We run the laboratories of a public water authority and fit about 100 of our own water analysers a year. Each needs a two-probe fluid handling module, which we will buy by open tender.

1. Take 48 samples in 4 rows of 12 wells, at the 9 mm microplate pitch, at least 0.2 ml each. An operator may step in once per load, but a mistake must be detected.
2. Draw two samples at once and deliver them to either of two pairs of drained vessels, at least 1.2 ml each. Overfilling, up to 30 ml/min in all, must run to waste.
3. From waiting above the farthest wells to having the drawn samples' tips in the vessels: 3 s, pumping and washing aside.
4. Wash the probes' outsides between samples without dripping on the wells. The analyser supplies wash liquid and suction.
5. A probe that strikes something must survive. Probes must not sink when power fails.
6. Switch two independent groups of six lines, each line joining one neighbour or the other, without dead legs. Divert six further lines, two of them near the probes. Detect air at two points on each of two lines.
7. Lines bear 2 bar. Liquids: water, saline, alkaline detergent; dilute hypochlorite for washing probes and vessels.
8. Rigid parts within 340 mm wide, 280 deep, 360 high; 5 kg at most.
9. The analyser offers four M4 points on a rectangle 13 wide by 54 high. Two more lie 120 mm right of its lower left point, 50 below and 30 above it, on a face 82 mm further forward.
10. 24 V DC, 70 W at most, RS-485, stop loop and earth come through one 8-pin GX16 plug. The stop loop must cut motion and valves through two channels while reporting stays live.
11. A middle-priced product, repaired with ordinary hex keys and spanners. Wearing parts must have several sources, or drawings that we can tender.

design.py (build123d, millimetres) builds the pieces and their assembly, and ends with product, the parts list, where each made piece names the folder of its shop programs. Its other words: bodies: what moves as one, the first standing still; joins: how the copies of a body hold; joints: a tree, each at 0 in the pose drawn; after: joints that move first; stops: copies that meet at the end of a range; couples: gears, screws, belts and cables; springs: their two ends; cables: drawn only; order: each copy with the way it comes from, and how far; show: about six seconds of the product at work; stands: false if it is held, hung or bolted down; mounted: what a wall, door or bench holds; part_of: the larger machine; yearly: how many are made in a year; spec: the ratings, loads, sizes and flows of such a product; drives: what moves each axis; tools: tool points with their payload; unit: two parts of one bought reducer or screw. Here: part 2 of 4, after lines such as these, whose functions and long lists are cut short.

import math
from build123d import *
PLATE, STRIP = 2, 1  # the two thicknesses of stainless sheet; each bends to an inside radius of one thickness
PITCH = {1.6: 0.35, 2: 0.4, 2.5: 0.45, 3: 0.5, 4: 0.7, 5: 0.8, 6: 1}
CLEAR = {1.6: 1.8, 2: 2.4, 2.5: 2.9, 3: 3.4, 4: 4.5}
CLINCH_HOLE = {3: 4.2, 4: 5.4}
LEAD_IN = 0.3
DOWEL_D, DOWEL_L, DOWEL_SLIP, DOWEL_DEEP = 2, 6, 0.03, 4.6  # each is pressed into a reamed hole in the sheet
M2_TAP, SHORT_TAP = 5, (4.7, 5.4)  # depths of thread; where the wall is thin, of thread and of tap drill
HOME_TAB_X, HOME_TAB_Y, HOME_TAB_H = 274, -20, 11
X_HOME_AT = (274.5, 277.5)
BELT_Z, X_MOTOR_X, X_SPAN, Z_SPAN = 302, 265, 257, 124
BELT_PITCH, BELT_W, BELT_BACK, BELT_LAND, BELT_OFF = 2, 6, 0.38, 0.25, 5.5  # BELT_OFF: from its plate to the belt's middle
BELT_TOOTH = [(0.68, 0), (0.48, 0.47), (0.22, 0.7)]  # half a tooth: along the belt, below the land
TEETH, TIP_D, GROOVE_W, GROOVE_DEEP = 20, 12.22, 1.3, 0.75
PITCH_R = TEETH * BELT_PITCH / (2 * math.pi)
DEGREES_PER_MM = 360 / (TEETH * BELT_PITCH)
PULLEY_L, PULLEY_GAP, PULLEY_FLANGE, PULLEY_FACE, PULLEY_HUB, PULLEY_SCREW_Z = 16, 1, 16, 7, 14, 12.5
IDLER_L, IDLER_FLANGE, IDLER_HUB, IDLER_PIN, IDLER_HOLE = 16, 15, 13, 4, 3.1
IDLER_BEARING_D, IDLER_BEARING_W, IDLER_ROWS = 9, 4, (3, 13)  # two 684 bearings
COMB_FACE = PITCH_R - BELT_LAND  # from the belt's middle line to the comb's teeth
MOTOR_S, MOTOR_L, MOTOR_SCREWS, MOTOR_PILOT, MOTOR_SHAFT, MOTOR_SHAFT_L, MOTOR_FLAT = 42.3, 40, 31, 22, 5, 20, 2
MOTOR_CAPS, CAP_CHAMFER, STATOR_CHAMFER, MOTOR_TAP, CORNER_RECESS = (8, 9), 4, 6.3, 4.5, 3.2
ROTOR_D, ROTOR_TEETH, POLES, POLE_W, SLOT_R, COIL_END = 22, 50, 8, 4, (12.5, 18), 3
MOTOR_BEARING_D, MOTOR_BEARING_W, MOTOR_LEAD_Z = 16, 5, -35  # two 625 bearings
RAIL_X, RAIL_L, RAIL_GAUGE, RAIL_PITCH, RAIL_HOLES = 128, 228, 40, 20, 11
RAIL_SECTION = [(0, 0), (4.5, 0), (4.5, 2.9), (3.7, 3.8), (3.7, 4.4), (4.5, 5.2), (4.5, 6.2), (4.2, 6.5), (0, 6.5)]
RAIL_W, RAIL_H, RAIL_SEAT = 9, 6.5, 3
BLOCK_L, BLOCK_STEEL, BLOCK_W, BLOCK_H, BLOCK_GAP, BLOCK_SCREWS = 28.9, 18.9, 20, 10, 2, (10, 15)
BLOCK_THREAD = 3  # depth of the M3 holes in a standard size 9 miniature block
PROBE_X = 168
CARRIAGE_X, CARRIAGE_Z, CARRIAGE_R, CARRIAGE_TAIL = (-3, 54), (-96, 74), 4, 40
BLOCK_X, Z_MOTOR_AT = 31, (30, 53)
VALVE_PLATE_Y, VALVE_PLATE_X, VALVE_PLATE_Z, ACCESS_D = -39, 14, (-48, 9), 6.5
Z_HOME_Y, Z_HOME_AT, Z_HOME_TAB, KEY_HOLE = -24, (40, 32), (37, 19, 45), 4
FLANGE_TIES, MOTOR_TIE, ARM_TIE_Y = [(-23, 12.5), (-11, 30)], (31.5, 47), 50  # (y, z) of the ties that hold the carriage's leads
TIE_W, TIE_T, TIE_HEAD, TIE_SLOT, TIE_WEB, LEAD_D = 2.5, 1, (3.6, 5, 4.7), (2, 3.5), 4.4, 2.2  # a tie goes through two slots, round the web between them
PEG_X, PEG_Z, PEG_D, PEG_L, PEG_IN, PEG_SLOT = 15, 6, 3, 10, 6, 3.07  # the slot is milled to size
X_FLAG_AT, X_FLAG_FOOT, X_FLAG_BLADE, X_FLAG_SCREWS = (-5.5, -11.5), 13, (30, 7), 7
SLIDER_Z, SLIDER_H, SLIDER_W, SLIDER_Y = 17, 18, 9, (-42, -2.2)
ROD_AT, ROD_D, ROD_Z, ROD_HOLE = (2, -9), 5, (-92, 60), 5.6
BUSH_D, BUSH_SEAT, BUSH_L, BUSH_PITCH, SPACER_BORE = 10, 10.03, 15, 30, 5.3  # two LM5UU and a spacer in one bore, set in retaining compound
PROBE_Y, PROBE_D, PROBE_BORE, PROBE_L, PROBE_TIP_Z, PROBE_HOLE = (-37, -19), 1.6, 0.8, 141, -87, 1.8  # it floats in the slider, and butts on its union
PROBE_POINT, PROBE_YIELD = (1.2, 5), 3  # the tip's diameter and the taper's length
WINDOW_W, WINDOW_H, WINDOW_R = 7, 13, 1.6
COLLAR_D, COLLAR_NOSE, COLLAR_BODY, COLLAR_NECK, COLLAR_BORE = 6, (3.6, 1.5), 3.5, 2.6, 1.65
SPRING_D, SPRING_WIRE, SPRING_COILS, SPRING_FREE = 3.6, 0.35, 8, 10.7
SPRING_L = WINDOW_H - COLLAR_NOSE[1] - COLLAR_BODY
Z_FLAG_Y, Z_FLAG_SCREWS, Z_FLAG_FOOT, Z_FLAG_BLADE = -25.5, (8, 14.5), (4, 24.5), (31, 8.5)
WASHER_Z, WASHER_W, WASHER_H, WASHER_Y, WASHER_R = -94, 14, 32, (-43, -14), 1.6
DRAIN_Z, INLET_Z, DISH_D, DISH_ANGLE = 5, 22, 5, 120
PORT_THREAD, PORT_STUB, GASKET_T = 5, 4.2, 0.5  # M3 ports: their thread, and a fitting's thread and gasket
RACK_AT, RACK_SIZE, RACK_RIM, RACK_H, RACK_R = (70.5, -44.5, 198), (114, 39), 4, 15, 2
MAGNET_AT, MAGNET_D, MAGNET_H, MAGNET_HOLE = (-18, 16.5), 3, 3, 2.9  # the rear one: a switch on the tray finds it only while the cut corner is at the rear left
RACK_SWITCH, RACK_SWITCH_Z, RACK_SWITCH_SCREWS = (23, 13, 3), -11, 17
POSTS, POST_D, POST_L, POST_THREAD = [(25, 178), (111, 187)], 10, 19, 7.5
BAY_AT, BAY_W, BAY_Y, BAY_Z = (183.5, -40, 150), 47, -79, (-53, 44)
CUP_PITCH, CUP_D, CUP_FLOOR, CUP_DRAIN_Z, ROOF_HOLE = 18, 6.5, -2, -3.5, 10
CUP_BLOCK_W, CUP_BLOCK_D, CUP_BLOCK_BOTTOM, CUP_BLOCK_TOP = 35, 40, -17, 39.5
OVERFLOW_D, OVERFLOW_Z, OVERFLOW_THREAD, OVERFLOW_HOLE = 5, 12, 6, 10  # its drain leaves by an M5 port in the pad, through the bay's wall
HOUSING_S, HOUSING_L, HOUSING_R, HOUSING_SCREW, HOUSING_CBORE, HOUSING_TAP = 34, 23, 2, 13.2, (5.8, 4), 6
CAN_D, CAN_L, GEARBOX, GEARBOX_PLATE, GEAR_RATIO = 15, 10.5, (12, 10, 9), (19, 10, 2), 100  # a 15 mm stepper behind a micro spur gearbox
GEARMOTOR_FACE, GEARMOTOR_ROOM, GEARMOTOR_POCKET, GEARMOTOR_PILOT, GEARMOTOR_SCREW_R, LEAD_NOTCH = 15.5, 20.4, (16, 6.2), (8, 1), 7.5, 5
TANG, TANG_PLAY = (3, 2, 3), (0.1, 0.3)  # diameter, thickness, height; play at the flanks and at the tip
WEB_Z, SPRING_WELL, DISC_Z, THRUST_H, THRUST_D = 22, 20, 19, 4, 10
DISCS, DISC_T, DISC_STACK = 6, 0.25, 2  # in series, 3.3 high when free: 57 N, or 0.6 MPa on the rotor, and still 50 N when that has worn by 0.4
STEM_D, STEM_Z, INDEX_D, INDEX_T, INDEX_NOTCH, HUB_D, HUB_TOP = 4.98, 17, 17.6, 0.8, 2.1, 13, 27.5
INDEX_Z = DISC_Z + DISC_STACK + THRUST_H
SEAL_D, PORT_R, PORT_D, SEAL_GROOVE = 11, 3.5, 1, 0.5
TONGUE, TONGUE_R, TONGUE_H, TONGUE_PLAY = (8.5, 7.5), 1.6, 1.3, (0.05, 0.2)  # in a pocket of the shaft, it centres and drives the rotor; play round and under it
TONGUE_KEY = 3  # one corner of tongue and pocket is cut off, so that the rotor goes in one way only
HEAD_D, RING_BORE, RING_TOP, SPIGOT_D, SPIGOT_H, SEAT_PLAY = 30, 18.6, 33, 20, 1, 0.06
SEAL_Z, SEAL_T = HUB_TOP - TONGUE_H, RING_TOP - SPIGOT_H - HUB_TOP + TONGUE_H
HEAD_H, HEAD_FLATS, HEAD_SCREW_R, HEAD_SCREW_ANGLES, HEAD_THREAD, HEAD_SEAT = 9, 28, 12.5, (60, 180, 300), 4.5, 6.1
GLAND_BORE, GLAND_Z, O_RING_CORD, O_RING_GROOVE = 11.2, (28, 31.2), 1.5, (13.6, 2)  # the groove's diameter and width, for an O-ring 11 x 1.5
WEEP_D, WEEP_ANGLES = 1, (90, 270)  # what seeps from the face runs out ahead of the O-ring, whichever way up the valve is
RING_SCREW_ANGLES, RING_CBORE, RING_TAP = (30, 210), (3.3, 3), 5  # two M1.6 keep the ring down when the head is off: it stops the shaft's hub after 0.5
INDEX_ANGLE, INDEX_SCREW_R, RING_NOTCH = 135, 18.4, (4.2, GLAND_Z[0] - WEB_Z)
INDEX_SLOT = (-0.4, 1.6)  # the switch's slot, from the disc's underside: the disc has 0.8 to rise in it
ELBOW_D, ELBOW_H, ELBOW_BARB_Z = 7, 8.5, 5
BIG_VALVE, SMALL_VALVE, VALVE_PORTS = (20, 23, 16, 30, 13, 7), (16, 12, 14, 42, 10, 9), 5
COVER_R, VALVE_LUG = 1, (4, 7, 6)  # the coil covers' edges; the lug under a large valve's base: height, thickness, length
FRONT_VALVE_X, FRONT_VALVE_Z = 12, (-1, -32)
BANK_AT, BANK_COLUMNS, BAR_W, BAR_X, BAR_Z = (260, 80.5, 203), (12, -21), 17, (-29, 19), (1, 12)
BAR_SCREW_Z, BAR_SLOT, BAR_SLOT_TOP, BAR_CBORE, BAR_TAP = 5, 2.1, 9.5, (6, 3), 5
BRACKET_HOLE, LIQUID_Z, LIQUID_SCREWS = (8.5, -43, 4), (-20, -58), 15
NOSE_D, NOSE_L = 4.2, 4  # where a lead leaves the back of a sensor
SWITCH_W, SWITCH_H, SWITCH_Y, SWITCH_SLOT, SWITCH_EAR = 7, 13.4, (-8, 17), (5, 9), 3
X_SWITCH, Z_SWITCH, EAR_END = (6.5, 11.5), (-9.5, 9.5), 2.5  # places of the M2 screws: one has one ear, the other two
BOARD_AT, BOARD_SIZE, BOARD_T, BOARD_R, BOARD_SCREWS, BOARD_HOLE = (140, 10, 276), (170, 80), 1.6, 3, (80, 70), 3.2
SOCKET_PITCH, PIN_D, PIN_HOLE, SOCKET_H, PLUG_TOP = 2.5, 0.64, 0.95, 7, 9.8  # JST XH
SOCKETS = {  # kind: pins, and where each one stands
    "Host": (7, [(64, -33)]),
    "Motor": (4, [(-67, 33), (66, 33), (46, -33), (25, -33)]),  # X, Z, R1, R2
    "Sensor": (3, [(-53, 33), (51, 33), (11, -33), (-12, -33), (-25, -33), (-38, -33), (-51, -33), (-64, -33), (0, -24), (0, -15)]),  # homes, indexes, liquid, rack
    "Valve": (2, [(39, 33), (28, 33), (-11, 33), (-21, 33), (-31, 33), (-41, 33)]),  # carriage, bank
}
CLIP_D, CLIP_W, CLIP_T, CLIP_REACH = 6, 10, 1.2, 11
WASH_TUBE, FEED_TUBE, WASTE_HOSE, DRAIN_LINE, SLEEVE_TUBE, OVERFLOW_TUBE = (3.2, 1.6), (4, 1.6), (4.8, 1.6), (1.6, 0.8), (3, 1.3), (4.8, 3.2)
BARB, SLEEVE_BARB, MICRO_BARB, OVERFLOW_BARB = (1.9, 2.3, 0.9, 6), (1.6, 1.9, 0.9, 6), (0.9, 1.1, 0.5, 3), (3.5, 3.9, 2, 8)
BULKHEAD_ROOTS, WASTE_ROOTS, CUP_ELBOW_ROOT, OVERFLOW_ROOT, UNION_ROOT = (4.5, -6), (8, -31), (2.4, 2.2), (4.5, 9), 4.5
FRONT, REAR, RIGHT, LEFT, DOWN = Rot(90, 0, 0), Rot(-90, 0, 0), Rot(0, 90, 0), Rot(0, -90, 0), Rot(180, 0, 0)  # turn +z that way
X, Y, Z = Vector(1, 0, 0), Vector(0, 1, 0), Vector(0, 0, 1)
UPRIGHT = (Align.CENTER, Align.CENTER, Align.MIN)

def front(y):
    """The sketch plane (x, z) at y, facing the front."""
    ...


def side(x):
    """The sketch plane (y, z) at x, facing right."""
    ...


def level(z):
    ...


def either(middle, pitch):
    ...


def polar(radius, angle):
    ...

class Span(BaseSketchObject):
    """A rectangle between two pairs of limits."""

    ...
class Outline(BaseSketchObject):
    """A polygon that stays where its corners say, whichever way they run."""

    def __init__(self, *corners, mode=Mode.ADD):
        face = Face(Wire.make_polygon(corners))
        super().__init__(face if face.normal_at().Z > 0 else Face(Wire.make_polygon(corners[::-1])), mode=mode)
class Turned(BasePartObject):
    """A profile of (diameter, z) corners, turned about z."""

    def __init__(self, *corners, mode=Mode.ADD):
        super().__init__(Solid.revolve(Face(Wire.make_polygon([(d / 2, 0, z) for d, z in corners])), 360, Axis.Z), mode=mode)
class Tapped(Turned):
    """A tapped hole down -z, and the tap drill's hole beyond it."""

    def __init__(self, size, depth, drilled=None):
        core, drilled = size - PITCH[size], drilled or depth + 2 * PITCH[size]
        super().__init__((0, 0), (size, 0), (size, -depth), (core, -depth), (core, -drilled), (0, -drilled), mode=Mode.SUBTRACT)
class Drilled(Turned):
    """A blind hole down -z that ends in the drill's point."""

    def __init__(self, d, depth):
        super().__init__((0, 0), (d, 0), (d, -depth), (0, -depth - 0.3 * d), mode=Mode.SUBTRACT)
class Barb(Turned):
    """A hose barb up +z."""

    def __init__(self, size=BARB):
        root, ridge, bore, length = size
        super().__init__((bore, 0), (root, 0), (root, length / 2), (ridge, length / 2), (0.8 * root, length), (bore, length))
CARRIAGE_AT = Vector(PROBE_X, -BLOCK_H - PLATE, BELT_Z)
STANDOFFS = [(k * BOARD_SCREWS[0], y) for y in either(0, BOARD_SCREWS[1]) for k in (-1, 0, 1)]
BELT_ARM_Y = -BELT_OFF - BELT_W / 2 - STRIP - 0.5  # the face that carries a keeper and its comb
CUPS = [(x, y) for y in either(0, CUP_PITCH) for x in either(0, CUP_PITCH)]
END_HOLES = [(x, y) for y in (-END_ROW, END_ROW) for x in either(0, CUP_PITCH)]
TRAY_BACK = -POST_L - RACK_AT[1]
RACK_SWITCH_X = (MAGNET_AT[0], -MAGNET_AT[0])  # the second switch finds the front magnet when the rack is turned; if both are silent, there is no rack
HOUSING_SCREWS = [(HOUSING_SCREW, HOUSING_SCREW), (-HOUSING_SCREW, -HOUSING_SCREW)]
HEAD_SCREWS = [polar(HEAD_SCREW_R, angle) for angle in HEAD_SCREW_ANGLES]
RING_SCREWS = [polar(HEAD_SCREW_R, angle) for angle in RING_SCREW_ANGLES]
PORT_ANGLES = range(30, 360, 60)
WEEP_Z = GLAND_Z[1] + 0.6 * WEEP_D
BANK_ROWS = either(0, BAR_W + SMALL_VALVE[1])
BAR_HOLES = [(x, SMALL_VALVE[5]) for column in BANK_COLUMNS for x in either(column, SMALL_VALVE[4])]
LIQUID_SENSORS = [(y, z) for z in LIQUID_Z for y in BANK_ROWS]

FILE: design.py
def make_valve_housing():
    with BuildPart() as housing:
        with BuildSketch():
            RectangleRounded(HOUSING_S, HOUSING_S, HOUSING_R)
        extrude(amount=HOUSING_L)
        with Locations(DOWN):  # the gearmotor, and one seat for its pilot and the shaft's MR85 bearing
            CounterBoreHole(GEARMOTOR_PILOT[0] / 2, GEARMOTOR_ROOM / 2, GEARMOTOR_FACE)
        with BuildSketch():  # way out for the motor's leads
            Span(-HOUSING_S / 2, 0, *either(0, LEAD_NOTCH))
        extrude(amount=LEAD_NOTCH, mode=Mode.SUBTRACT)
        with Locations((0, 0, HOUSING_L)):
            Hole(HEAD_D / 2, HOUSING_L - WEB_Z)  # centres the stator ring
            with Locations(*HOUSING_SCREWS):
                CounterBoreHole(CLEAR[3] / 2, HOUSING_CBORE[0] / 2, HOUSING_CBORE[1])
            with Locations(polar(INDEX_SCREW_R, INDEX_ANGLE)):
                Tapped(2, M2_TAP)
        with Locations((0, 0, WEB_Z)):
            Hole(SPRING_WELL / 2, WEB_Z - DISC_Z)
            with GridLocations(0, 2 * GEARMOTOR_SCREW_R, 1, 2):
                Hole(CLEAR[2] / 2)
            with Locations(*HEAD_SCREWS):
                Tapped(2.5, HOUSING_TAP)
            with Locations(*RING_SCREWS):
                Tapped(1.6, RING_TAP)
    return housing.part


def make_valve_bar():
    with BuildPart() as bar:
        with BuildSketch(front(-BAR_W / 2)):
            Span(*BAR_X, *BAR_Z)
            Span(0, BAR_SLOT, BAR_Z[0], BAR_SLOT_TOP, mode=Mode.SUBTRACT)  # sits on the bracket's tongue
        extrude(amount=-BAR_W)
        with Locations(*[Pos(x, y, z) * turn for x, z in BAR_HOLES for y, turn in zip(either(0, BAR_W), (FRONT, REAR))]):
            Tapped(2, *SHORT_TAP)
        with Locations(Pos(BAR_X[1], 0, BAR_SCREW_Z) * RIGHT):
            CounterBoreHole(CLEAR[3] / 2, BAR_CBORE[0] / 2, BAR_CBORE[1], BAR_X[1] - PLATE)
        with Locations(Pos(0, 0, BAR_SCREW_Z) * RIGHT):
            Tapped(3, BAR_TAP)
    return bar.part


# Turned pieces

def make_tray_post():
    with BuildPart() as post:
        with BuildSketch():
            Circle(POST_D / 2)
        extrude(amount=POST_L)
        chamfer(post.edges().filter_by(GeomType.CIRCLE), LEAD_IN)
        with Locations(Pos(0, 0, POST_L), DOWN):
            Tapped(4, POST_THREAD, POST_L / 2)
    return post.part


def make_guide_peg():
    with BuildPart() as peg:
        with BuildSketch():
            Circle((PEG_D + 0.03) / 2)  # press fit in the slider
        extrude(amount=PEG_L)
        chamfer(peg.edges().filter_by(GeomType.CIRCLE), LEAD_IN)
    return peg.part


def make_probe():
    tip, taper = PROBE_POINT
    with BuildPart() as probe:
        with BuildSketch(Plane.XZ):
            Outline((PROBE_BORE / 2, 0), (tip / 2, 0), (PROBE_D / 2, taper), (PROBE_D / 2, PROBE_L), (PROBE_BORE / 2, PROBE_L))
        revolve(axis=Axis.Z)
    return probe.part


def make_probe_collar():
    (nose, low), top = COLLAR_NOSE, WINDOW_H - PROBE_YIELD  # the neck guides the spring and ends the probe's yield
    high = low + COLLAR_BODY
    with BuildPart() as collar:
        with BuildSketch(Plane.XZ):
            Outline((COLLAR_BORE / 2, 0), (nose / 2, 0), (nose / 2, low), (COLLAR_D / 2, low), (COLLAR_D / 2, high),
                    (COLLAR_NECK / 2, high), (COLLAR_NECK / 2, top), (COLLAR_BORE / 2, top))
        revolve(axis=Axis.Z)
        with BuildSketch(side(0)):  # set screw
            with Locations((0, (low + high) / 2)):
                Circle(2 / 2)
        extrude(amount=COLLAR_D, mode=Mode.SUBTRACT)
    return collar.part


def make_probe_spring():
    with BuildPart() as spring:
        with BuildSketch():
            Circle(SPRING_D / 2)
            Circle(SPRING_D / 2 - SPRING_WIRE, mode=Mode.SUBTRACT)
        extrude(amount=SPRING_L)
    return spring.part


def tongue_outline(play=0):
    with BuildSketch() as outline:
        Rectangle(*[size + play for size in TONGUE])
        chamfer(outline.vertices().group_by(Axis.Y)[-1].sort_by(Axis.X)[-1], TONGUE_KEY)
        fillet(outline.vertices(), TONGUE_R)
    return outline.sketch


def make_valve_shaft():
    disc, top = INDEX_Z - STEM_Z, HUB_TOP - STEM_Z
    with BuildPart() as shaft:
        with BuildSketch(Plane.XZ):
            Outline((0, 0), (STEM_D / 2 - LEAD_IN, 0), (STEM_D / 2, LEAD_IN), (STEM_D / 2, disc), (INDEX_D / 2, disc),
                    (INDEX_D / 2, disc + INDEX_T), (HUB_D / 2, disc + INDEX_T), (HUB_D / 2, top), (0, top))
        revolve(axis=Axis.Z)
        with BuildSketch():  # slot for the gearhead's tang
            Rectangle(HUB_D, TANG[1] + TANG_PLAY[0])
        extrude(amount=TANG[2] + TANG_PLAY[1], mode=Mode.SUBTRACT)
        with BuildSketch(level(top)):  # pocket for the rotor seal's tongue
            add(tongue_outline(TONGUE_PLAY[0]))
        extrude(amount=-TONGUE_H - TONGUE_PLAY[1], mode=Mode.SUBTRACT)
        with BuildSketch(level(disc)):  # index notch
            with PolarLocations(INDEX_D / 2, 1, INDEX_ANGLE):
                SlotCenterToCenter(INDEX_NOTCH, INDEX_NOTCH)
        extrude(amount=INDEX_T, mode=Mode.SUBTRACT)
    return shaft.part


def make_rotor_seal():
    with BuildPart() as seal:
        with BuildSketch(level(TONGUE_H)):
            Circle(SEAL_D / 2)
        extrude(amount=SEAL_T - TONGUE_H)
        chamfer(seal.edges().filter_by(GeomType.CIRCLE), LEAD_IN)  # leads it into the O-ring
        extrude(tongue_outline(), amount=TONGUE_H)
        with BuildSketch(level(SEAL_T)):  # each groove joins two neighbouring ports
            for angle in PORT_ANGLES[::2]:
                SlotArc(Edge.make_circle(PORT_R, start_angle=angle, end_angle=angle + PORT_ANGLES.step), PORT_D)
        extrude(amount=-SEAL_GROOVE, mode=Mode.SUBTRACT)
    return seal.part


def make_stator_ring():
    height, (low, high) = RING_TOP - WEB_Z, (z - WEB_Z for z in GLAND_Z)
    with BuildPart() as ring:
        with BuildSketch():
            Circle((HEAD_D - SEAT_PLAY) / 2)
        extrude(amount=height)
        chamfer(ring.edges().filter_by(GeomType.CIRCLE), LEAD_IN)
        with Locations((0, 0, height)):
            CounterBoreHole(GLAND_BORE / 2, SPIGOT_D / 2, height - high)
            with Locations(*HEAD_SCREWS):
                Hole(CLEAR[2.5] / 2)
            with Locations(*RING_SCREWS):
                CounterBoreHole(CLEAR[1.6] / 2, RING_CBORE[0] / 2, RING_CBORE[1])
        with Locations(DOWN):  # room for the index disc
            Hole(RING_BORE / 2, low)
        with Locations((0, 0, (low + high) / 2)):
            Cylinder(O_RING_GROOVE[0] / 2, O_RING_GROOVE[1], mode=Mode.SUBTRACT)
        with Locations(*[Rot(0, 0, angle) * Pos(HEAD_D / 2, 0, WEEP_Z - WEB_Z) * RIGHT for angle in WEEP_ANGLES]):
            Hole(WEEP_D / 2, (HEAD_D - SPIGOT_D + WEEP_D) / 2)
        with BuildSketch():  # the index switch reaches in here
            with PolarLocations(HEAD_SCREW_R, 1, INDEX_ANGLE):
                Rectangle(HEAD_D / 2, RING_NOTCH[0])
        extrude(amount=RING_NOTCH[1], mode=Mode.SUBTRACT)
    return ring.part


def make_stator_head():
    """Its sealing face is at z = 0."""
    top, ports = SPIGOT_H + HEAD_H, SPIGOT_H + HEAD_H / 2
    with BuildPart() as head:
        with BuildSketch():
            Circle((SPIGOT_D - SEAT_PLAY) / 2)
        extrude(amount=SPIGOT_H)
        chamfer(head.edges().group_by(Axis.Z)[0], LEAD_IN)
        with BuildSketch(level(SPIGOT_H)):
            Circle(HEAD_D / 2)
            RegularPolygon(HEAD_FLATS / 2, 6, major_radius=False, mode=Mode.INTERSECT)
        extrude(amount=HEAD_H)
        with Locations(*[(x, y, top) for x, y in HEAD_SCREWS]):
            Hole(CLEAR[2.5] / 2)
        for angle in PORT_ANGLES:  # M5 ports, each with a cone at its bottom for the fitting to seal on
            with Locations(Rot(0, 0, angle) * Pos(HEAD_FLATS / 2, 0, ports) * RIGHT):
                Tapped(5, HEAD_THREAD, HEAD_SEAT)
                Drilled(5 - PITCH[5], HEAD_SEAT)
                Drilled(PORT_D, HEAD_FLATS / 2 - PORT_R)
            with Locations(Rot(0, 0, angle) * Pos(PORT_R, 0, 0) * DOWN):
                Drilled(PORT_D, ports)
    return head.part


def socket_pins(count):
    return [SOCKET_PITCH * (k - (count - 1) / 2) for k in range(count)]


def make_controller_board():
    with BuildPart() as board:
        with BuildSketch():
            RectangleRounded(*BOARD_SIZE, BOARD_R)
            with Locations(*STANDOFFS):
                Circle(BOARD_HOLE / 2, mode=Mode.SUBTRACT)
            with Locations(*[(x + pin, y) for count, places in SOCKETS.values() for x, y in places for pin in socket_pins(count)]):
                Circle(PIN_HOLE / 2, mode=Mode.SUBTRACT)
        extrude(amount=BOARD_T)
    return board.part


# Bought: screws and nuts

SOCKET_HEAD = {1.6: (3, 1.6, 1.5), 2: (3.8, 2, 1.5), 2.5: (4.5, 2.5, 2), 3: (5.5, 3, 2.5), 4: (7, 4, 3)}  # head, height, key
BUTTON_HEAD = {3: (5.7, 1.65, 2), 4: (7.6, 2.2, 2.5)}
NUTS = {3: (5.5, 2.4), 4: (7, 3.2), 6: (10, 3), 16: (18, 2)}  # across flats, height
CLINCH_BODY = {3: (6.3, 1.5), 4: (7.9, 2)}
WASHERS = {3: (3.2, 7, 0.5), 4: (4.3, 9, 0.8)}


def screw(d, length, head, key):
    """A shank down -z under a head that is given by its (diameter, z) corners."""
    top = head[-1][1]
    with BuildPart() as part:
        Turned((0, -length), (0.76 * d, -length), (d, 0.12 * d - length), (d, 0), *head, (0, top))
        with BuildSketch(level(top)):
            RegularPolygon(key / 2, 6, major_radius=False)
        extrude(amount=-0.55 * min(top or d, d), mode=Mode.SUBTRACT)
    return part.part


def make_cap_screw(d, length):
    head, high, key = SOCKET_HEAD[d]
    return screw(d, length, [(head, 0), (head, 0.9 * high), (head - 0.2 * high, high)], key)


def make_button_screw(d, length):
    head, high, key = BUTTON_HEAD[d]
    return screw(d, length, [(head, 0), (head, 0.15 * high), (0.9 * head, 0.45 * high), (0.7 * head, 0.8 * high), (0.45 * head, high)], key)


def make_set_screw(d, length):
    return screw(d, length, [(0.9 * d, 0)], 0.45 * d)


def make_shoulder_screw():
    return screw(3, 7, [(IDLER_PIN - 0.02, 0), (IDLER_PIN - 0.02, IDLER_L), (7, IDLER_L), (7, IDLER_L + 2.7), (6.4, IDLER_L + 3)], 2)


def make_nut(d):
    flats, high = NUTS[d]
    with BuildPart() as nut:
        with BuildSketch():
            RegularPolygon(flats / 2, 6, major_radius=False)
        extrude(amount=high)
        Turned((d, 0), (flats, 0), (1.2 * flats, 0.06 * flats), (1.2 * flats, high - 0.06 * flats + 0.2), (flats, high), (d, high), mode=Mode.INTERSECT)
    return nut.part


def make_lock_nut():
    """M3, with a nylon insert."""
    with BuildPart() as nut:
        add(make_nut(3))
        Turned((3, NUTS[3][1]), (5.2, NUTS[3][1]), (5.2, 3.6), (4.4, 4), (3, 4))
    return nut.part


def make_ring(bore, outside, length):
    """Washers, standoffs, sleeves and rubber buffers."""
    with BuildPart() as ring:
        with BuildSketch():
            Circle(outside / 2)
            Circle(bore / 2, mode=Mode.SUBTRACT)
        extrude(amount=length)
    return ring.part


def make_clinch_nut(d):
    (body, high), shank = CLINCH_BODY[d], CLINCH_HOLE[d]
    with BuildPart() as nut:
        Turned((d, -0.9), (shank, -0.9), (shank, 0), (body, 0), (body, high), (d, high))
    return nut.part


def make_pin(d, length):
    """A flush stud."""
    with BuildPart() as pin:
        Cylinder(d / 2, length, align=UPRIGHT)
        chamfer(pin.edges().group_by(Axis.Z)[-1], 0.12 * d)
    return pin.part


def make_dowel(length):
    with BuildPart() as pin:
        Cylinder(DOWEL_D / 2, length, align=UPRIGHT)
        chamfer(pin.edges().filter_by(GeomType.CIRCLE), 0.1 * DOWEL_D)
    return pin.part


def make_guide_rod():
    with BuildPart() as rod:
        Cylinder(ROD_D / 2, ROD_Z[1] - ROD_Z[0], align=UPRIGHT)
        chamfer(rod.edges().filter_by(GeomType.CIRCLE), LEAD_IN)
    return rod.part


# Bought: axis motor. Its flange lies on z = 0

def motor_slice(top, length, corner):
    with BuildPart() as block:
        with BuildSketch(level(top)) as outline:
            Rectangle(MOTOR_S, MOTOR_S)
            chamfer(outline.vertices(), corner)
            with GridLocations(MOTOR_SCREWS, MOTOR_SCREWS, 2, 2):
                Circle(3 / 2, mode=Mode.SUBTRACT)
        extrude(amount=-length)
    return block.part


STACK = (MOTOR_CAPS[1] - MOTOR_L, -MOTOR_CAPS[0])
MOTOR_BEARINGS = (STACK[0] - COIL_END - MOTOR_BEARING_W, STACK[1] + COIL_END + 0.5)


def make_motor_caps():
    with BuildPart() as caps:
        add(motor_slice(0, MOTOR_CAPS[0], CAP_CHAMFER))
        add(motor_slice(STACK[0], MOTOR_CAPS[1], CAP_CHAMFER))
        Cylinder(MOTOR_PILOT / 2, PLATE, align=UPRIGHT)
        with BuildSketch(level(STACK[0] - COIL_END)):  # room for the coils' ends
            Circle(SLOT_R[1] + 0.5)
        extrude(amount=STACK[1] - STACK[0] + 2 * COIL_END, mode=Mode.SUBTRACT)
        with BuildSketch(level(MOTOR_BEARINGS[0])):
            Circle(MOTOR_BEARING_D / 2)
        extrude(amount=MOTOR_BEARINGS[1] + MOTOR_BEARING_W - MOTOR_BEARINGS[0], mode=Mode.SUBTRACT)
        Cylinder(0.9 * MOTOR_SHAFT, 3 * MOTOR_L, mode=Mode.SUBTRACT)
        with BuildSketch(level(-MOTOR_L)):  # the tie screws' heads lie in the rear corners
            with GridLocations(MOTOR_S, MOTOR_S, 2, 2):
                RectangleRounded(*[MOTOR_S - MOTOR_SCREWS + 2 * CORNER_RECESS] * 2, CORNER_RECESS)
        extrude(amount=MOTOR_CAPS[1] / 2, mode=Mode.SUBTRACT)
    return caps.part


def make_motor_stator():
    with BuildPart() as stator:
        add(motor_slice(STACK[1], STACK[1] - STACK[0], STATOR_CHAMFER))
        with BuildSketch():
            Circle(SLOT_R[1])
            with PolarLocations(SLOT_R[1], POLES):
                Rectangle(SLOT_R[1], POLE_W, mode=Mode.SUBTRACT)
            Circle(SLOT_R[0], mode=Mode.SUBTRACT)
            with PolarLocations(SLOT_R[0], POLES, 180 / POLES):
                Rectangle(POLE_W, POLE_W / 2)
            Circle(ROTOR_D / 2 + 0.15)
        extrude(amount=-MOTOR_L, mode=Mode.SUBTRACT)
    return stator.part


def make_motor_coils():
    turn = COIL_END - 0.5
    with BuildPart() as coils:
        with BuildSketch(side(SLOT_R[0] + 0.2)):
            Span(*either(0, POLE_W + 2 * turn), STACK[0] - turn, STACK[1] + turn, radius=turn)
            Span(*either(0, POLE_W), *STACK, mode=Mode.SUBTRACT)
        coil = extrude(amount=SLOT_R[1] - SLOT_R[0] - 1, mode=Mode.PRIVATE)
        with PolarLocations(0, POLES):
            add(coil)
    return coils.part


def make_motor_rotor():
    middle, cup = sum(STACK) / 2, (STACK[1] - STACK[0]) / 2 - 1.5
    with BuildPart() as rotor:
        Turned((0, MOTOR_BEARINGS[0]), (MOTOR_SHAFT, MOTOR_BEARINGS[0]), (MOTOR_SHAFT, middle - 1), (ROTOR_D - 3, middle - 1), (ROTOR_D - 3, middle + 1),
               (MOTOR_SHAFT, middle + 1), (MOTOR_SHAFT, MOTOR_SHAFT_L - LEAD_IN), (MOTOR_SHAFT - 2 * LEAD_IN, MOTOR_SHAFT_L), (0, MOTOR_SHAFT_L))
        for way in (-1, 1):  # two toothed cups on the magnet, half a tooth apart
            with BuildSketch(level(middle + way)):
                Circle(ROTOR_D / 2)
                with PolarLocations(ROTOR_D / 2, ROTOR_TEETH, way * 90 / ROTOR_TEETH):
                    Circle(0.4, mode=Mode.SUBTRACT)
            extrude(amount=way * cup)
        with BuildSketch(level(MOTOR_SHAFT_L)):  # flat
            Span(MOTOR_FLAT, MOTOR_SHAFT, -MOTOR_SHAFT, MOTOR_SHAFT)
        extrude(amount=-15, mode=Mode.SUBTRACT)
    return rotor.part


def make_motor_bearings():
    d, w = MOTOR_BEARING_D, MOTOR_BEARING_W
    with BuildPart() as bearings:
        with Locations(*[(0, 0, z) for z in MOTOR_BEARINGS]):
            Turned((MOTOR_SHAFT + 0.04, 0), (d, 0), (d, w), (d - 2.6, w), (d - 2.6, w - 0.3), (7.5, w - 0.3), (7.5, w), (MOTOR_SHAFT + 0.04, w))
    return bearings.part


def make_motor_ties():
    seat = MOTOR_CAPS[1] / 2 - MOTOR_L
    with BuildPart() as ties:
        with GridLocations(MOTOR_SCREWS, MOTOR_SCREWS, 2, 2):
            Turned((0, seat - 2), (4, seat - 2), (5.2, seat - 1), (5.2, seat), (3, seat), (3, -MOTOR_TAP - 0.5), (0, -MOTOR_TAP - 0.5))
    return ties.part


def make_motor_leads():
    with BuildPart() as leads:
        with BuildSketch(front(-MOTOR_S / 2)):
            with Locations((0, MOTOR_LEAD_Z)):
                SlotOverall(4, 2.6)
        extrude(amount=4)
    return leads.part


# Bought: belt drive. z runs out from the plate, x from the motor to the idler; the clamp is on the run at -y

def toothed_wheel(flange, hub, low, top):
    teeth = BELT_OFF - PULLEY_FACE / 2
    with BuildPart() as wheel:
        with BuildSketch(level(teeth)):
            Circle(TIP_D / 2)
            with PolarLocations(TIP_D / 2, TEETH):
                SlotOverall(2 * GROOVE_DEEP, GROOVE_W, mode=Mode.SUBTRACT)
        extrude(amount=PULLEY_FACE)
        Turned((0, low), (flange, low), (flange, teeth), (0, teeth))
        Turned((0, teeth + PULLEY_FACE), (flange, teeth + PULLEY_FACE), (flange, teeth + PULLEY_FACE + 1), (hub, teeth + PULLEY_FACE + 1),
               (hub, top - LEAD_IN), (hub - 2 * LEAD_IN, top), (0, top))
    return wheel.part


PULLEY_SCREWS = [Rot(0, 0, turn) * Pos(tip, 0, PULLEY_SCREW_Z + PULLEY_GAP) * RIGHT for turn, tip in ((0, MOTOR_FLAT), (90, MOTOR_SHAFT / 2))]


def make_pulley():
    with BuildPart() as pulley:
        add(toothed_wheel(PULLEY_FLANGE, PULLEY_HUB, PULLEY_GAP, PULLEY_GAP + PULLEY_L))
        Cylinder(MOTOR_SHAFT / 2 + 0.01, 3 * PULLEY_L, mode=Mode.SUBTRACT)
        with Locations(*[place * Pos(0, 0, -1) for place in PULLEY_SCREWS]):
            Cylinder(3 / 2, PULLEY_HUB, align=UPRIGHT, mode=Mode.SUBTRACT)
    return pulley.part


def make_idler():
    with BuildPart() as idler:
        add(toothed_wheel(IDLER_FLANGE, IDLER_HUB, PULLEY_GAP, IDLER_L - PULLEY_GAP))
        Cylinder(IDLER_BEARING_D / 2 - 0.6, 3 * IDLER_L, mode=Mode.SUBTRACT)
        with Locations(*[(0, 0, z) for z in IDLER_ROWS]):
            Cylinder(IDLER_BEARING_D / 2, IDLER_BEARING_W, mode=Mode.SUBTRACT)
    return idler.part


BALL_D, BALL_R = 1.3, 3.25


def make_idler_outer_rings():
    with BuildPart() as rings:
        with Locations(*[(0, 0, z) for z in IDLER_ROWS]):
            Cylinder(IDLER_BEARING_D / 2, IDLER_BEARING_W)
            Cylinder(BALL_R + 0.4, IDLER_BEARING_W, mode=Mode.SUBTRACT)
            Torus(BALL_R, BALL_D / 2 + 0.02, mode=Mode.SUBTRACT)
    return rings.part


def make_idler_core():
    """Inner rings, spacers and balls."""
    with BuildPart() as core:
        Turned((IDLER_PIN, 0), (2 * BALL_R - 0.9, 0), (2 * BALL_R - 0.9, IDLER_L), (IDLER_PIN, IDLER_L))
        with Locations(*[(0, 0, z) for z in IDLER_ROWS]):
            with PolarLocations(BALL_R, 7, 10):
                Sphere(BALL_D / 2, rotation=(0, 0, 90))
    return core.part


def make_belt(span, clamp):
    """An endless belt with a tooth at the middle of its clamp."""
    turn = math.pi * PITCH_R

    def point(s, out):
        s, r = s % (2 * span + 2 * turn), PITCH_R + out
        if s < span:
            return s, -r
        if s < span + turn:
            return span + r * math.sin((s - span) / PITCH_R), -r * math.cos((s - span) / PITCH_R)
        if s < 2 * span + turn:
            return 2 * span + turn - s, r
        return -r * math.sin((s - 2 * span - turn) / PITCH_R), r * math.cos((s - 2 * span - turn) / PITCH_R)

    tooth = [(-u, deep) for u, deep in BELT_TOOTH] + BELT_TOOTH[::-1]
    with BuildPart() as belt:
        with BuildSketch(level(BELT_OFF - BELT_W / 2)):
            with Locations((span / 2, 0)):
                SlotCenterToCenter(span, 2 * (PITCH_R + BELT_BACK))
            Outline(*[point(clamp + BELT_PITCH * k + u, -BELT_LAND - deep) for k in range(2 * span // BELT_PITCH + TEETH) for u, deep in tooth], mode=Mode.SUBTRACT)
        extrude(amount=BELT_W)
    return belt.part


# Bought: guides

def rail_section(play):
    with BuildSketch(Plane.YZ) as section:
        half = [(y + play * (y > 0), z + play * (z > 0)) for y, z in RAIL_SECTION[1:-1]]
        Outline(*half, *[(-y, z) for y, z in half[::-1]])
    return section.sketch


def make_rail():
    with BuildPart() as rail:
        extrude(rail_section(0), amount=RAIL_L / 2, both=True)
        with Locations((0, 0, RAIL_H)):
            with GridLocations(RAIL_PITCH, 0, RAIL_HOLES, 1):
                CounterBoreHole(3.5 / 2, 6 / 2, RAIL_H - RAIL_SEAT)
    return rail.part


def make_rail_block():
    with BuildPart() as block:
        with BuildSketch(level(BLOCK_GAP)):
            Rectangle(BLOCK_STEEL, BLOCK_W)
        extrude(amount=BLOCK_H - BLOCK_GAP)
        with BuildSketch(level(BLOCK_GAP)):  # end caps and wipers
            Rectangle(BLOCK_L, BLOCK_W - 0.6)
        extrude(amount=BLOCK_H - BLOCK_GAP - 0.4)
        extrude(rail_section(0.1), amount=BLOCK_L, both=True, mode=Mode.SUBTRACT)
        with Locations((0, 0, BLOCK_H)):
            with GridLocations(*BLOCK_SCREWS, 2, 2):
                Hole(3 / 2, BLOCK_THREAD)
    return block.part


def make_ball_bush():
    with BuildPart() as bush:
        Turned((ROD_D + 0.04, 0), (BUSH_D - 0.4, 0), (BUSH_D, 0.2), (BUSH_D, BUSH_L - 0.2), (BUSH_D - 0.4, BUSH_L), (ROD_D + 0.04, BUSH_L))
    return bush.part


# Bought: inside the rotary valves, along the valve's axis

def make_gearmotor_case():
    """Mounting plate, gearbox and the stepper's can. The mounting face is at z = 0."""
    (pilot, high), (long, wide, plate) = GEARMOTOR_PILOT, GEARBOX_PLATE
    with BuildPart() as case:
        with BuildSketch():
            SlotOverall(long, wide, rotation=90)
            with GridLocations(0, 2 * GEARMOTOR_SCREW_R, 1, 2):
                Circle(2 / 2, mode=Mode.SUBTRACT)
        extrude(amount=-plate)
        with BuildSketch(level(-plate)):
            RectangleRounded(*GEARBOX[:2], 1)
        extrude(amount=-GEARBOX[2])
        with BuildSketch(level(-plate - GEARBOX[2])):
            Circle(CAN_D / 2)
        extrude(amount=-CAN_L)
        Cylinder((pilot - 0.04) / 2, high, align=UPRIGHT)
        Turned((0, high), (TANG[0] + 0.06, high), (TANG[0] + 0.06, -3), (8.4, -3), (8.4, -10.2), (1.6, -10.2), (1.6, -12), (7.4, -12), (7.4, -20),
               (1.6, -20), (1.6, -21), (0, -21), mode=Mode.SUBTRACT)
        with BuildSketch(side(-CAN_D / 2 + 0.2)):  # the leads come out here
            with Locations((0, LEAD_NOTCH / 2 - GEARMOTOR_FACE)):
                Circle(1.2)
        extrude(amount=-0.3)
    return case.part


def make_gearmotor_rotor():
    with BuildPart() as rotor:
        Turned((0, -20.9), (1.5, -20.9), (1.5, -19.8), (7, -19.8), (7, -12.2), (1.5, -12.2), (1.5, -10), (2.4, -10), (2.4, -8.2), (0, -8.2))
    return rotor.part

def make_gearmotor_output():
    d, across, high = TANG
    neck = STEM_Z - GEARMOTOR_FACE
    with BuildPart() as output:
        Turned((0, -8), (8, -8), (8, -3.1), (d, -3.1), (d, neck - 0.2), (0, neck - 0.2))
        with BuildSketch(level(neck - 0.2)):
            Circle(d / 2)
            Rectangle(d, across, mode=Mode.INTERSECT)
        extrude(amount=high + 0.2)
    return output.part


STEM_BEARING_W = DISC_Z - GEARMOTOR_FACE - GEARMOTOR_PILOT[1]


def make_stem_bearing_outer():
    with BuildPart() as ring:
        Turned((7.1, 0), (GEARMOTOR_PILOT[0], 0), (GEARMOTOR_PILOT[0], STEM_BEARING_W), (7.1, STEM_BEARING_W))
        with Locations((0, 0, STEM_BEARING_W / 2)):
            Torus(BALL_R, 0.52, mode=Mode.SUBTRACT)
    return ring.part


def make_stem_bearing_inner():
    with BuildPart() as ring:
        Turned((5, 0.1), (5.8, 0.1), (5.8, STEM_BEARING_W - 0.1), (5, STEM_BEARING_W - 0.1))
        with Locations((0, 0, STEM_BEARING_W / 2)):
            with PolarLocations(BALL_R, 9):
                Sphere(0.5, rotation=(0, 0, 90))
    return ring.part


DISC_H = DISC_STACK / DISCS


def make_disc_spring():
    """Drawn as it sits: 0.55 high when free."""
    with BuildPart() as disc:
        Turned((10, 0), (10, DISC_T), (5.2, DISC_H), (5.2, DISC_H - DISC_T))
    return disc.part


def make_isolation_seal():
    """Drawn free: its groove squeezes it by 13 %."""
    with BuildPart() as seal:
        Torus((SEAL_D + O_RING_CORD) / 2, O_RING_CORD / 2)
    return seal.part


def make_thrust_seat():
    with BuildPart() as washer:
        Turned((5.2, 0), (THRUST_D, 0), (THRUST_D, 1.3), (5.2, 1.3))
        with Locations((0, 0, THRUST_H / 2)):
            Torus(3.75, 0.82, mode=Mode.SUBTRACT)
    return washer.part


def make_thrust_race():
    with BuildPart() as race:
        Turned((5, THRUST_H - 1.3), (THRUST_D - 0.2, THRUST_H - 1.3), (THRUST_D - 0.2, THRUST_H), (5, THRUST_H))
        with Locations((0, 0, THRUST_H / 2)):
            with PolarLocations(3.75, 9):
                Sphere(0.8)
    return race.part


def make_index_switch():
    """Stands on the housing's face with its screw at the origin; its fork reaches along -x round the index disc."""
    tip, disc = HUB_D / 2 + 0.4 - INDEX_SCREW_R, INDEX_Z - HOUSING_L
    low, high = (disc + z for z in INDEX_SLOT)
    with BuildPart() as switch:
        with BuildSketch(Plane.XZ):
            Outline((2.4, 0), (2.4, 1.5), (-2.4, 1.5), (-2.4, disc + 2.8), (tip, disc + 2.8), (tip, high), (tip + 2.3, high), (tip + 2.3, low), (tip, low), (tip, 0))
        extrude(amount=RING_NOTCH[0] / 2 - 0.1, both=True)
        Cylinder(2.2 / 2, 4, mode=Mode.SUBTRACT)
    return switch.part


# Bought: sensors and solenoid valves

def make_home_switch(screws):
    """Its ears lie on z = 0, and its slot opens toward +y."""
    with BuildPart() as switch:
        with BuildSketch(side(0)):
            Span(*SWITCH_Y, 0, SWITCH_H)
            Span(SWITCH_Y[1] - SWITCH_SLOT[1], SWITCH_Y[1], *either(SWITCH_H / 2, SWITCH_SLOT[0]), mode=Mode.SUBTRACT)
        extrude(amount=SWITCH_W / 2, both=True)
        with BuildSketch():
            Span(min(-SWITCH_W / 2, screws[0] - EAR_END), screws[1] + EAR_END, *either(0, SWITCH_W), radius=1)
            with Locations(*[(x, 0) for x in screws]):
                Circle(2.2 / 2, mode=Mode.SUBTRACT)
        extrude(amount=SWITCH_EAR)
        with BuildSketch(front(SWITCH_Y[0])):  # the lead's sleeve
            with Locations((0, SWITCH_H / 2)):
                Circle(2)
        extrude(amount=5)
    return switch.part


def make_liquid_sensor():
    """Its base lies on z = 0, the tube runs along x, and the lead leaves through a nose at the back."""
    tube = BANK_COLUMNS[0] - PLATE
    with BuildPart() as sensor:
        with BuildSketch():
            RectangleRounded(13, LIQUID_SCREWS + 7, 2)
            with GridLocations(0, LIQUID_SCREWS, 1, 2):
                Circle(CLEAR[2] / 2, mode=Mode.SUBTRACT)
        extrude(amount=6)
        with BuildSketch(side(0)):
            Span(-5, 5, 0, tube + 8)
            with Locations((0, tube)):
                Circle(WASH_TUBE[0] / 2 + 0.05, mode=Mode.SUBTRACT)
            Span(-1.2, 1.2, tube, tube + 8, mode=Mode.SUBTRACT)
        extrude(amount=4, both=True)
        Turned((0, 0), (NOSE_D, 0), (NOSE_D, -NOSE_L), (0, -NOSE_L))
    return sensor.part


def make_rack_switch():
    """Its back lies on z = 0, where the lead leaves through a nose; the Hall element sits at its upper edge."""
    with BuildPart() as switch:
        with BuildSketch():
            RectangleRounded(*RACK_SWITCH[:2], 2)
            with GridLocations(RACK_SWITCH_SCREWS, 0, 2, 1):
                Circle(CLEAR[2] / 2, mode=Mode.SUBTRACT)
        extrude(amount=RACK_SWITCH[2])
        Turned((0, 0), (NOSE_D, 0), (NOSE_D, -NOSE_L), (0, -NOSE_L))
    return switch.part


def make_magnet():
    with BuildPart() as magnet:
        Cylinder(MAGNET_D / 2, MAGNET_H, align=UPRIGHT)
        chamfer(magnet.edges().filter_by(GeomType.CIRCLE), 0.05 * MAGNET_D)
    return magnet.part


def valve_ports(size):
    """The three barbs' roots. A valve stands along z on them, and its screws run along y."""
    return [Pos(0, u, 0) * DOWN if size == BIG_VALVE else Pos(u, 0, 0) * DOWN for u in (-VALVE_PORTS, 0, VALVE_PORTS)]


def make_valve_base(size):
    width, thick, base, _, screws, high = size
    with BuildPart() as valve:
        Box(width, thick, base, align=UPRIGHT)
        if size == BIG_VALVE:
            with BuildSketch(front(thick / 2)):
                Span(0, width / 2 + VALVE_LUG[0], base - VALVE_LUG[2], base, radius=2 * COVER_R)
            extrude(amount=VALVE_LUG[1])
        with Locations(*valve_ports(size)):
            Barb()
            Cylinder(BARB[2] / 2, 2 * VALVE_PORTS, mode=Mode.SUBTRACT)
        with BuildSketch(level(VALVE_PORTS - 1)):  # at rest the rocker joins the middle port to the first
            with Locations(*[place.position / 2 for place in valve_ports(size)[:1]]):
                SlotCenterToCenter(VALVE_PORTS, 2, rotation=90 * (size == BIG_VALVE))
        extrude(amount=1.5, mode=Mode.SUBTRACT)
        with Locations(*[Pos(x, -thick / 2, high) * FRONT for x in either(0, screws)]):
            Hole(CLEAR[2] / 2)
            if size == BIG_VALVE:
                Hole(4.2 / 2, thick - 18)
    return valve.part


def valve_lead_root(size):
    width, thick, base, coil, *_ = size
    return Vector(0, thick / 4, base + coil + 6) if size == BIG_VALVE else Vector(width / 2 - 2.5, 0, base + coil)


def make_valve_coil(size):
    width, thick, base, coil, *_ = size
    with BuildPart() as cover:
        with BuildSketch(level(base)):
            RectangleRounded(width, thick, COVER_R)
        extrude(amount=coil)
        fillet(cover.edges().group_by(Axis.Z)[-1], COVER_R / 2)
        if size == BIG_VALVE:  # terminal block, on a low step
            with BuildSketch(level(base + coil)):
                with Locations((0, valve_lead_root(size).Y)):
                    RectangleRounded(0.75 * width, 0.42 * thick, 0.6)
            extrude(amount=2)
            with BuildSketch(level(base + coil)):
                with Locations((0, valve_lead_root(size).Y)):
                    RectangleRounded(0.6 * width, thick / 3, 0.6)
            extrude(amount=valve_lead_root(size).Z - base - coil)
    return cover.part


VALVE_LEAD_D, VALVE_LEAD_L = 1.6, 9


def make_valve_lead():
    with BuildPart() as lead:
        Cylinder(VALVE_LEAD_D / 2, VALVE_LEAD_L, align=UPRIGHT)
    return lead.part


# Bought: fluid fittings. An M3 fitting and the overflow elbow seal on the captive PTFE gasket under their shoulder, and a head elbow with its PTFE-tipped nose

def make_bulkhead():
    """Its flange bears on z = 0."""
    top, bottom = BULKHEAD_ROOTS
    with BuildPart() as fitting:
        Turned((0, bottom), (6, bottom), (6, 0), (11, 0), (11, 2), (0, 2))
        with BuildSketch():
            RegularPolygon(7 / 2, 6, major_radius=False)
        extrude(amount=top)
        Cylinder(BARB[2] / 2, 30, mode=Mode.SUBTRACT)
        with Locations(Pos(0, 0, top), Pos(0, 0, bottom) * DOWN):
            Barb()
    return fitting.part


def make_waste_coupling():
    top, bottom = WASTE_ROOTS
    with BuildPart() as coupling:
        Turned((BARB[2], bottom), (7, bottom), (7, -29), (11, -29), (11, -26), (9, -26), (10.5, -16), (10.5, 0), (6, 0), (6, top - 1), (4, top),
               (MICRO_BARB[2], top), (MICRO_BARB[2], top - 1), (BARB[2], top - 2))
        with BuildSketch(level(-28.5)):  # lugs of the lock ring
            with PolarLocations(11 / 2, 4, 45):
                Rectangle(2, 2)
        extrude(amount=2)
        with Locations((0, 0, top)):
            Barb(MICRO_BARB)
        with Locations(Pos(0, 0, bottom) * DOWN):
            Barb()
    return coupling.part


M3_STUB = [(0, -PORT_STUB), (3, -PORT_STUB), (3, 0), (4.8, 0), (4.8, GASKET_T)]  # thread and gasket


def make_port_barb(size):
    flats, root = size
    with BuildPart() as fitting:
        with BuildSketch(level(GASKET_T)):
            RegularPolygon(flats / 2, 6, major_radius=False)
        extrude(amount=root - GASKET_T)
        Turned(*M3_STUB, (0, GASKET_T))
        Cylinder(BARB[2] / 2, 2 * (root + PORT_STUB), mode=Mode.SUBTRACT)
        with Locations((0, 0, root)):
            Barb()
    return fitting.part


def elbow(stub, d, high, root, barb):
    """A swivel elbow whose stub, given by its (diameter, z) corners, screws in down -z; its barb points along x."""
    bore = max(PORT_D, barb[2])
    with BuildPart() as fitting:
        Turned(*stub, (d, stub[-1][1]), (d, high - 0.5), (d - 1, high), (0, high))
        with Locations(Pos(0, 0, root[1]) * RIGHT):
            Cylinder(min(barb[1], high - root[1] - 0.5), root[0], align=UPRIGHT)
            Cylinder(barb[2] / 2, root[0], align=UPRIGHT, mode=Mode.SUBTRACT)
            with Locations((0, 0, root[0])):
                Barb(barb)
        Turned((0, stub[0][1]), (bore, stub[0][1]), (bore, root[1] + 0.6 * bore), (0, root[1] + 0.6 * bore), mode=Mode.SUBTRACT)
    return fitting.part


HEAD_ELBOW_ROOT, HEAD_ELBOW_THREAD = (ELBOW_D / 2 + 0.5, ELBOW_BARB_Z), HEAD_THREAD - 1.5 * PITCH[5]


def make_head_elbow():
    """Its nose fills the port and bears on the cone while its shoulder is still clear, so the liquid meets only a 1 mm bore."""
    core = 5 - PITCH[5]
    nose, apex = core - 0.1, -HEAD_SEAT - 0.3 * core
    stub = [(0, apex), (nose, apex + 0.3 * nose), (nose, -HEAD_ELBOW_THREAD), (5, -HEAD_ELBOW_THREAD), (5, LEAD_IN)]
    return elbow(stub, ELBOW_D, ELBOW_H, HEAD_ELBOW_ROOT, BARB)


def make_cup_elbow():
    return elbow(M3_STUB, 4, 4, CUP_ELBOW_ROOT, MICRO_BARB)


def make_overflow_elbow():
    return elbow([(0, -PORT_STUB), (5, -PORT_STUB), (5, 0)], 8, 12.5, OVERFLOW_ROOT, OVERFLOW_BARB)


def make_probe_union():
    with BuildPart() as union:
        Turned((BARB[2], 0), (7, 0), (7, 1), (4, 1), (4, UNION_ROOT - 1), (7, UNION_ROOT - 1), (7, UNION_ROOT), (BARB[2], UNION_ROOT))
        with Locations((0, 0, UNION_ROOT)):
            Barb()
        with Locations(DOWN):
            Barb(SLEEVE_BARB)
    return union.part


def make_tube(size, radius, path):
    """A tube from the origin past the corners of a path, each rounded as far as radius and its two legs allow."""
    corners = [Vector(point) - Vector(path[0]) for point in path]
    legs = [end - start for start, end in zip(corners, corners[1:])]
    turns = [0] + [math.tan(math.radians(a.get_angle(b)) / 2) for a, b in zip(legs, legs[1:])] + [0]
    straight = (MICRO_BARB if size == DRAIN_LINE else BARB)[3]  # it leaves a barb without bending
    room = [leg.length - (straight if k in (0, len(legs) - 1) else 0.1) for k, leg in enumerate(legs)]
    with BuildPart() as tube:
        with BuildLine() as line:
            here = corners[0]
            for k in range(1, len(legs)):
                reach = turns[k] * min(radius, room[k - 1] / (turns[k - 1] + turns[k]), room[k] / (turns[k] + turns[k + 1]))
                Line(here, corners[k] - legs[k - 1].normalized() * reach)
                here = corners[k] + legs[k].normalized() * reach
                TangentArc(corners[k] - legs[k - 1].normalized() * reach, here, tangent=legs[k - 1])
            Line(here, corners[-1])
        with BuildSketch(Plane((0, 0, 0), z_dir=legs[0])):
            Circle(size[0] / 2)
            Circle(size[1] / 2, mode=Mode.SUBTRACT)
        sweep(path=line.wire())
    return tube.part


# Bought: wiring

def make_socket(count):
    left, right = either(0, SOCKET_PITCH * (count - 1) + 4.9)
    with BuildPart() as socket:
        with BuildSketch():
            Span(left, right, -3.4, 2.35)
        extrude(amount=SOCKET_H)
        with BuildSketch(level(2)):
            Span(left + 0.8, right - 0.8, -2.6, 1.55)
            Span(-0.6, 0.6, 0, 2.35)  # keyway
        extrude(amount=SOCKET_H, mode=Mode.SUBTRACT)
        with BuildSketch(level(-3.4)):
            with Locations(*[(x, 0) for x in socket_pins(count)]):
                Circle(PIN_D / 2)
        extrude(amount=SOCKET_H + 2.4)
    return socket.part


def make_plug(count):
    left, right = either(0, SOCKET_PITCH * (count - 1) + 3.3)
    with BuildPart() as plug:
        with BuildSketch(level(2)):
            Span(left, right, -2.6, 1.55)
            Span(-0.5, 0.5, 0, 2.3)  # key
        extrude(amount=PLUG_TOP - 2)
        with BuildSketch():
            with Locations(*[(x, 0) for x in socket_pins(count)]):
                Circle(PIN_D / 2 - 0.01)
        extrude(amount=SOCKET_H, mode=Mode.SUBTRACT)
    return plug.part


HOST_PINS = [polar(3.8, 90 + 360 * (k + 0.5) / 7) for k in range(7)] + [(0, 0)]


def make_host_connector():
    """GX16-8. Its flange bears on z = 0, and the analyser's plug comes from +z."""
    with BuildPart() as shell:
        Turned((0, -7.5), (16, -7.5), (16, -2.5), (19, -2.5), (19, 0), (16, 0), (16, 11.1), (15.2, 11.5), (13.2, 11.5), (13.2, 1), (0, 1))
        with BuildSketch(level(1)):  # keyway
            Span(-1.1, 1.1, 6, 7.2)
        extrude(amount=10.5, mode=Mode.SUBTRACT)
        with BuildSketch(level(-12)):
            with Locations(*HOST_PINS):
                Circle(0.5)
        extrude(amount=21.5)
    return shell.part


TERMINAL_T = 0.75


def make_ring_terminal():
    with BuildPart() as terminal:
        with BuildSketch():
            Circle(5.7 / 2)
            Span(0, 6, -1.4, 1.4)
            Circle(3.2 / 2, mode=Mode.SUBTRACT)
        extrude(amount=TERMINAL_T)
        with BuildSketch(side(5)):
            with Locations((0, 1.75)):
                Circle(4.3 / 2)
        extrude(amount=10)
    return terminal.part


def make_grommet(size):
    hole, bore, flange = size
    with BuildPart() as grommet:
        Turned((bore, 2), (flange - 1.6, 2), (flange, 1.2), (flange, 0), (hole, 0), (hole, -PLATE), (flange, -PLATE), (flange, -PLATE - 1.2),
               (flange - 1.6, -PLATE - 2), (bore, -PLATE - 2))
    return grommet.part


CLIP_AXIS = CLIP_D / 2 + CLIP_T


def make_cable_clip():
    """Its stud is at the origin, and the cables run along y at -x."""
    with BuildPart() as clip:
        with BuildSketch(Plane.XZ):
            Span(-CLIP_REACH, CLIP_W / 2, 0, 2 * CLIP_T)
            with Locations((-CLIP_REACH, CLIP_AXIS)):
                Circle(CLIP_AXIS)
                Circle(CLIP_D / 2, mode=Mode.SUBTRACT)
            Span(-CLIP_REACH + 1, CLIP_W / 2, CLIP_T - 0.02, CLIP_T + 0.02, mode=Mode.SUBTRACT)
        extrude(amount=CLIP_W / 2, both=True)
        Cylinder(3.2 / 2, CLIP_W, mode=Mode.SUBTRACT)
    return clip.part


TIED_LEADS = [(LEAD_D / 2, y) for y in either(0, LEAD_D)] + [(LEAD_D / 2 + polar(LEAD_D, 30)[0], 0)]  # two lie on the work, and the third on them


def cable_tie(work, leads):
    """Drawn tight round leads that run along z on the face x = 0 of the work, whose corners are given; its head lies behind the work."""
    with BuildPart() as tie:
        with BuildSketch():
            Outline(*work)
            with Locations(*TIED_LEADS[:leads]):
                Circle(LEAD_D / 2)
            inside = make_hull()
            offset(amount=TIE_T)
            add(inside, mode=Mode.SUBTRACT)
        extrude(amount=TIE_W / 2, both=True)
        with BuildSketch(side(min(work)[0])):  # head, with the slot for the tail
            RectangleRounded(*TIE_HEAD[1:], TIE_T)
            Rectangle(2 * TIE_T, TIE_W + 0.6, mode=Mode.SUBTRACT)
        extrude(amount=-TIE_HEAD[0])
    return tie.part


def make_web_tie(leads):
    low, high = either(0, TIE_WEB)
    return cable_tie([(0, low), (0, high), (-PLATE, high), (-PLATE, low)], leads)


def make_motor_tie():
    """Goes round the Z motor's stator."""
    middle, half, flat = MOTOR_TIE[1] - Z_MOTOR_AT[1], MOTOR_S / 2, MOTOR_S / 2 - STATOR_CHAMFER
    corners = [Vector(half, way * flat).rotate(Axis.Z, angle) for angle in range(0, 360, 90) for way in (-1, 1)]
    return cable_tie([(corner.X - half, corner.Y + middle) for corner in corners], 3)


# Where the pieces sit

def fronts(y, points, frame=Pos()):
    return [frame * Pos(x, y, z) * FRONT for x, z in points]


def rears(y, points, frame=Pos()):
    return [frame * Pos(x, y, z) * REAR for x, z in points]


CARRIAGE, BAY, BANK, RACK = Pos(CARRIAGE_AT), Pos(BAY_AT), Pos(BANK_AT), Pos(RACK_AT)
SLIDER, WASHER = CARRIAGE * Pos(0, 0, SLIDER_Z), CARRIAGE * Pos(0, 0, WASHER_Z)
BOARD = Plane(BOARD_AT, x_dir=-X, z_dir=Y).location

DRIVES = [Plane((X_MOTOR_X, 0, BELT_Z), x_dir=-X, z_dir=-Y).location,
          CARRIAGE * Plane((Z_MOTOR_AT[0], 0, Z_MOTOR_AT[1]), x_dir=-Z, z_dir=-Y).location]
SPANS, CLAMPS = (X_SPAN, Z_SPAN), (X_MOTOR_X - PROBE_X - BLOCK_X, Z_MOTOR_AT[1] - SLIDER_Z - SLIDER_H // 2)
MOTORS = [drive * Pos(0, 0, -PLATE) * Rot(0, 0, turn) for drive, turn in zip(DRIVES, (180, 0))]
PULLEYS = [drive * Rot(0, 0, turn + DEGREES_PER_MM * (clamp % BELT_PITCH)) for drive, clamp, turn in zip(DRIVES, CLAMPS, (0, 270))]
IDLERS = [drive * Pos(span, 0, 0) * Rot(0, 0, DEGREES_PER_MM * ((clamp - span) % BELT_PITCH)) for drive, clamp, span in zip(DRIVES, CLAMPS, SPANS)]
COMBS = [drive * Pos(clamp, -COMB_FACE, -BELT_ARM_Y - STRIP) for drive, clamp in zip(DRIVES, CLAMPS)]
HOME_SWITCHES = fronts(HOME_TAB_Y, [X_HOME_AT]) + [place * Rot(0, 0, 90) for place in fronts(Z_HOME_Y, [Z_HOME_AT], CARRIAGE)]
X_FLAG, Z_FLAG = CARRIAGE * Pos(CARRIAGE_X[1], *X_FLAG_AT), SLIDER * Pos(SLIDER_W / 2, Z_FLAG_Y, 0)

PROBES = [CARRIAGE * Pos(0, y, 0) for y in PROBE_Y]
COLLARS = [probe * Pos(0, 0, SLIDER_Z + (SLIDER_H - WINDOW_H) / 2) for probe in PROBES]
DRAIN_BARBS = [WASHER * Pos(WASHER_W / 2, y, DRAIN_Z) * RIGHT for y in PROBE_Y]
INLET_BARBS = [WASHER * Pos(-WASHER_W / 2, y, INLET_Z) * LEFT for y in PROBE_Y]
BIG_VALVES = [CARRIAGE * Pos(FRONT_VALVE_X, VALVE_PLATE_Y - BIG_VALVE[1] / 2, z) * RIGHT for z in FRONT_VALVE_Z]
SMALL_VALVES = [BANK * Pos(x, y, 0) for x in BANK_COLUMNS for y in BANK_ROWS]
VALVE_LEADS = [place * Pos(valve_lead_root(size)) for size, places in ((BIG_VALVE, BIG_VALVES), (SMALL_VALVE, SMALL_VALVES)) for place in places]
LIQUIDS = [BANK * Pos(PLATE, y, z) * RIGHT for y, z in LIQUID_SENSORS]
RACK_SWITCHES = [RACK * Pos(x, TRAY_BACK - PLATE, RACK_SWITCH_Z) * FRONT for x in RACK_SWITCH_X]

HALVES = [BAY, BAY * Rot(0, 0, 180)]  # the bay's tubes repeat, turned end for end
VALVE_FACE = Pos(0, -CUP_BLOCK_D / 2, 0) * FRONT
ROTARIES = [BAY * VALVE_FACE, BAY * Pos(0, CUP_BLOCK_D / 2, 0) * REAR]
GEARMOTORS = [valve * Pos(0, 0, GEARMOTOR_FACE) for valve in ROTARIES]
DISC_PLACES = [Pos(0, 0, DISC_Z + DISC_H * (k + 1)) * DOWN if k % 2 else Pos(0, 0, DISC_Z + DISC_H * k) for k in range(DISCS)]
INDEX_SWITCHES = [valve * Rot(0, 0, INDEX_ANGLE) * Pos(INDEX_SCREW_R, 0, HOUSING_L) for valve in ROTARIES]
SWIVELS = dict(zip(PORT_ANGLES, (90, 180, 270, 180, 0, 270)))  # 0: the barb points back, 180: outward, 90 and 270: along the rim
HEAD_ELBOWS = {angle: VALVE_FACE * Rot(0, 0, angle) * Pos(HEAD_FLATS / 2, 0, RING_TOP + HEAD_H / 2) * RIGHT * Rot(0, 0, swivel) for angle, swivel in SWIVELS.items()}
CUP_ELBOWS = [Pos(CUP_BLOCK_W / 2, y, CUP_DRAIN_Z) * RIGHT if x > 0 else Pos(x, y, CUP_BLOCK_BOTTOM) * Rot(0, 0, math.copysign(90, y)) * DOWN for x, y in CUPS]
OVERFLOW = BAY * Plane((PLATE - BAY_W / 2, 0, OVERFLOW_Z), x_dir=-Z, z_dir=-X).location
ROOF_FITTINGS = [Pos(x, y, BAY_Z[1]) for x, y in END_HOLES]
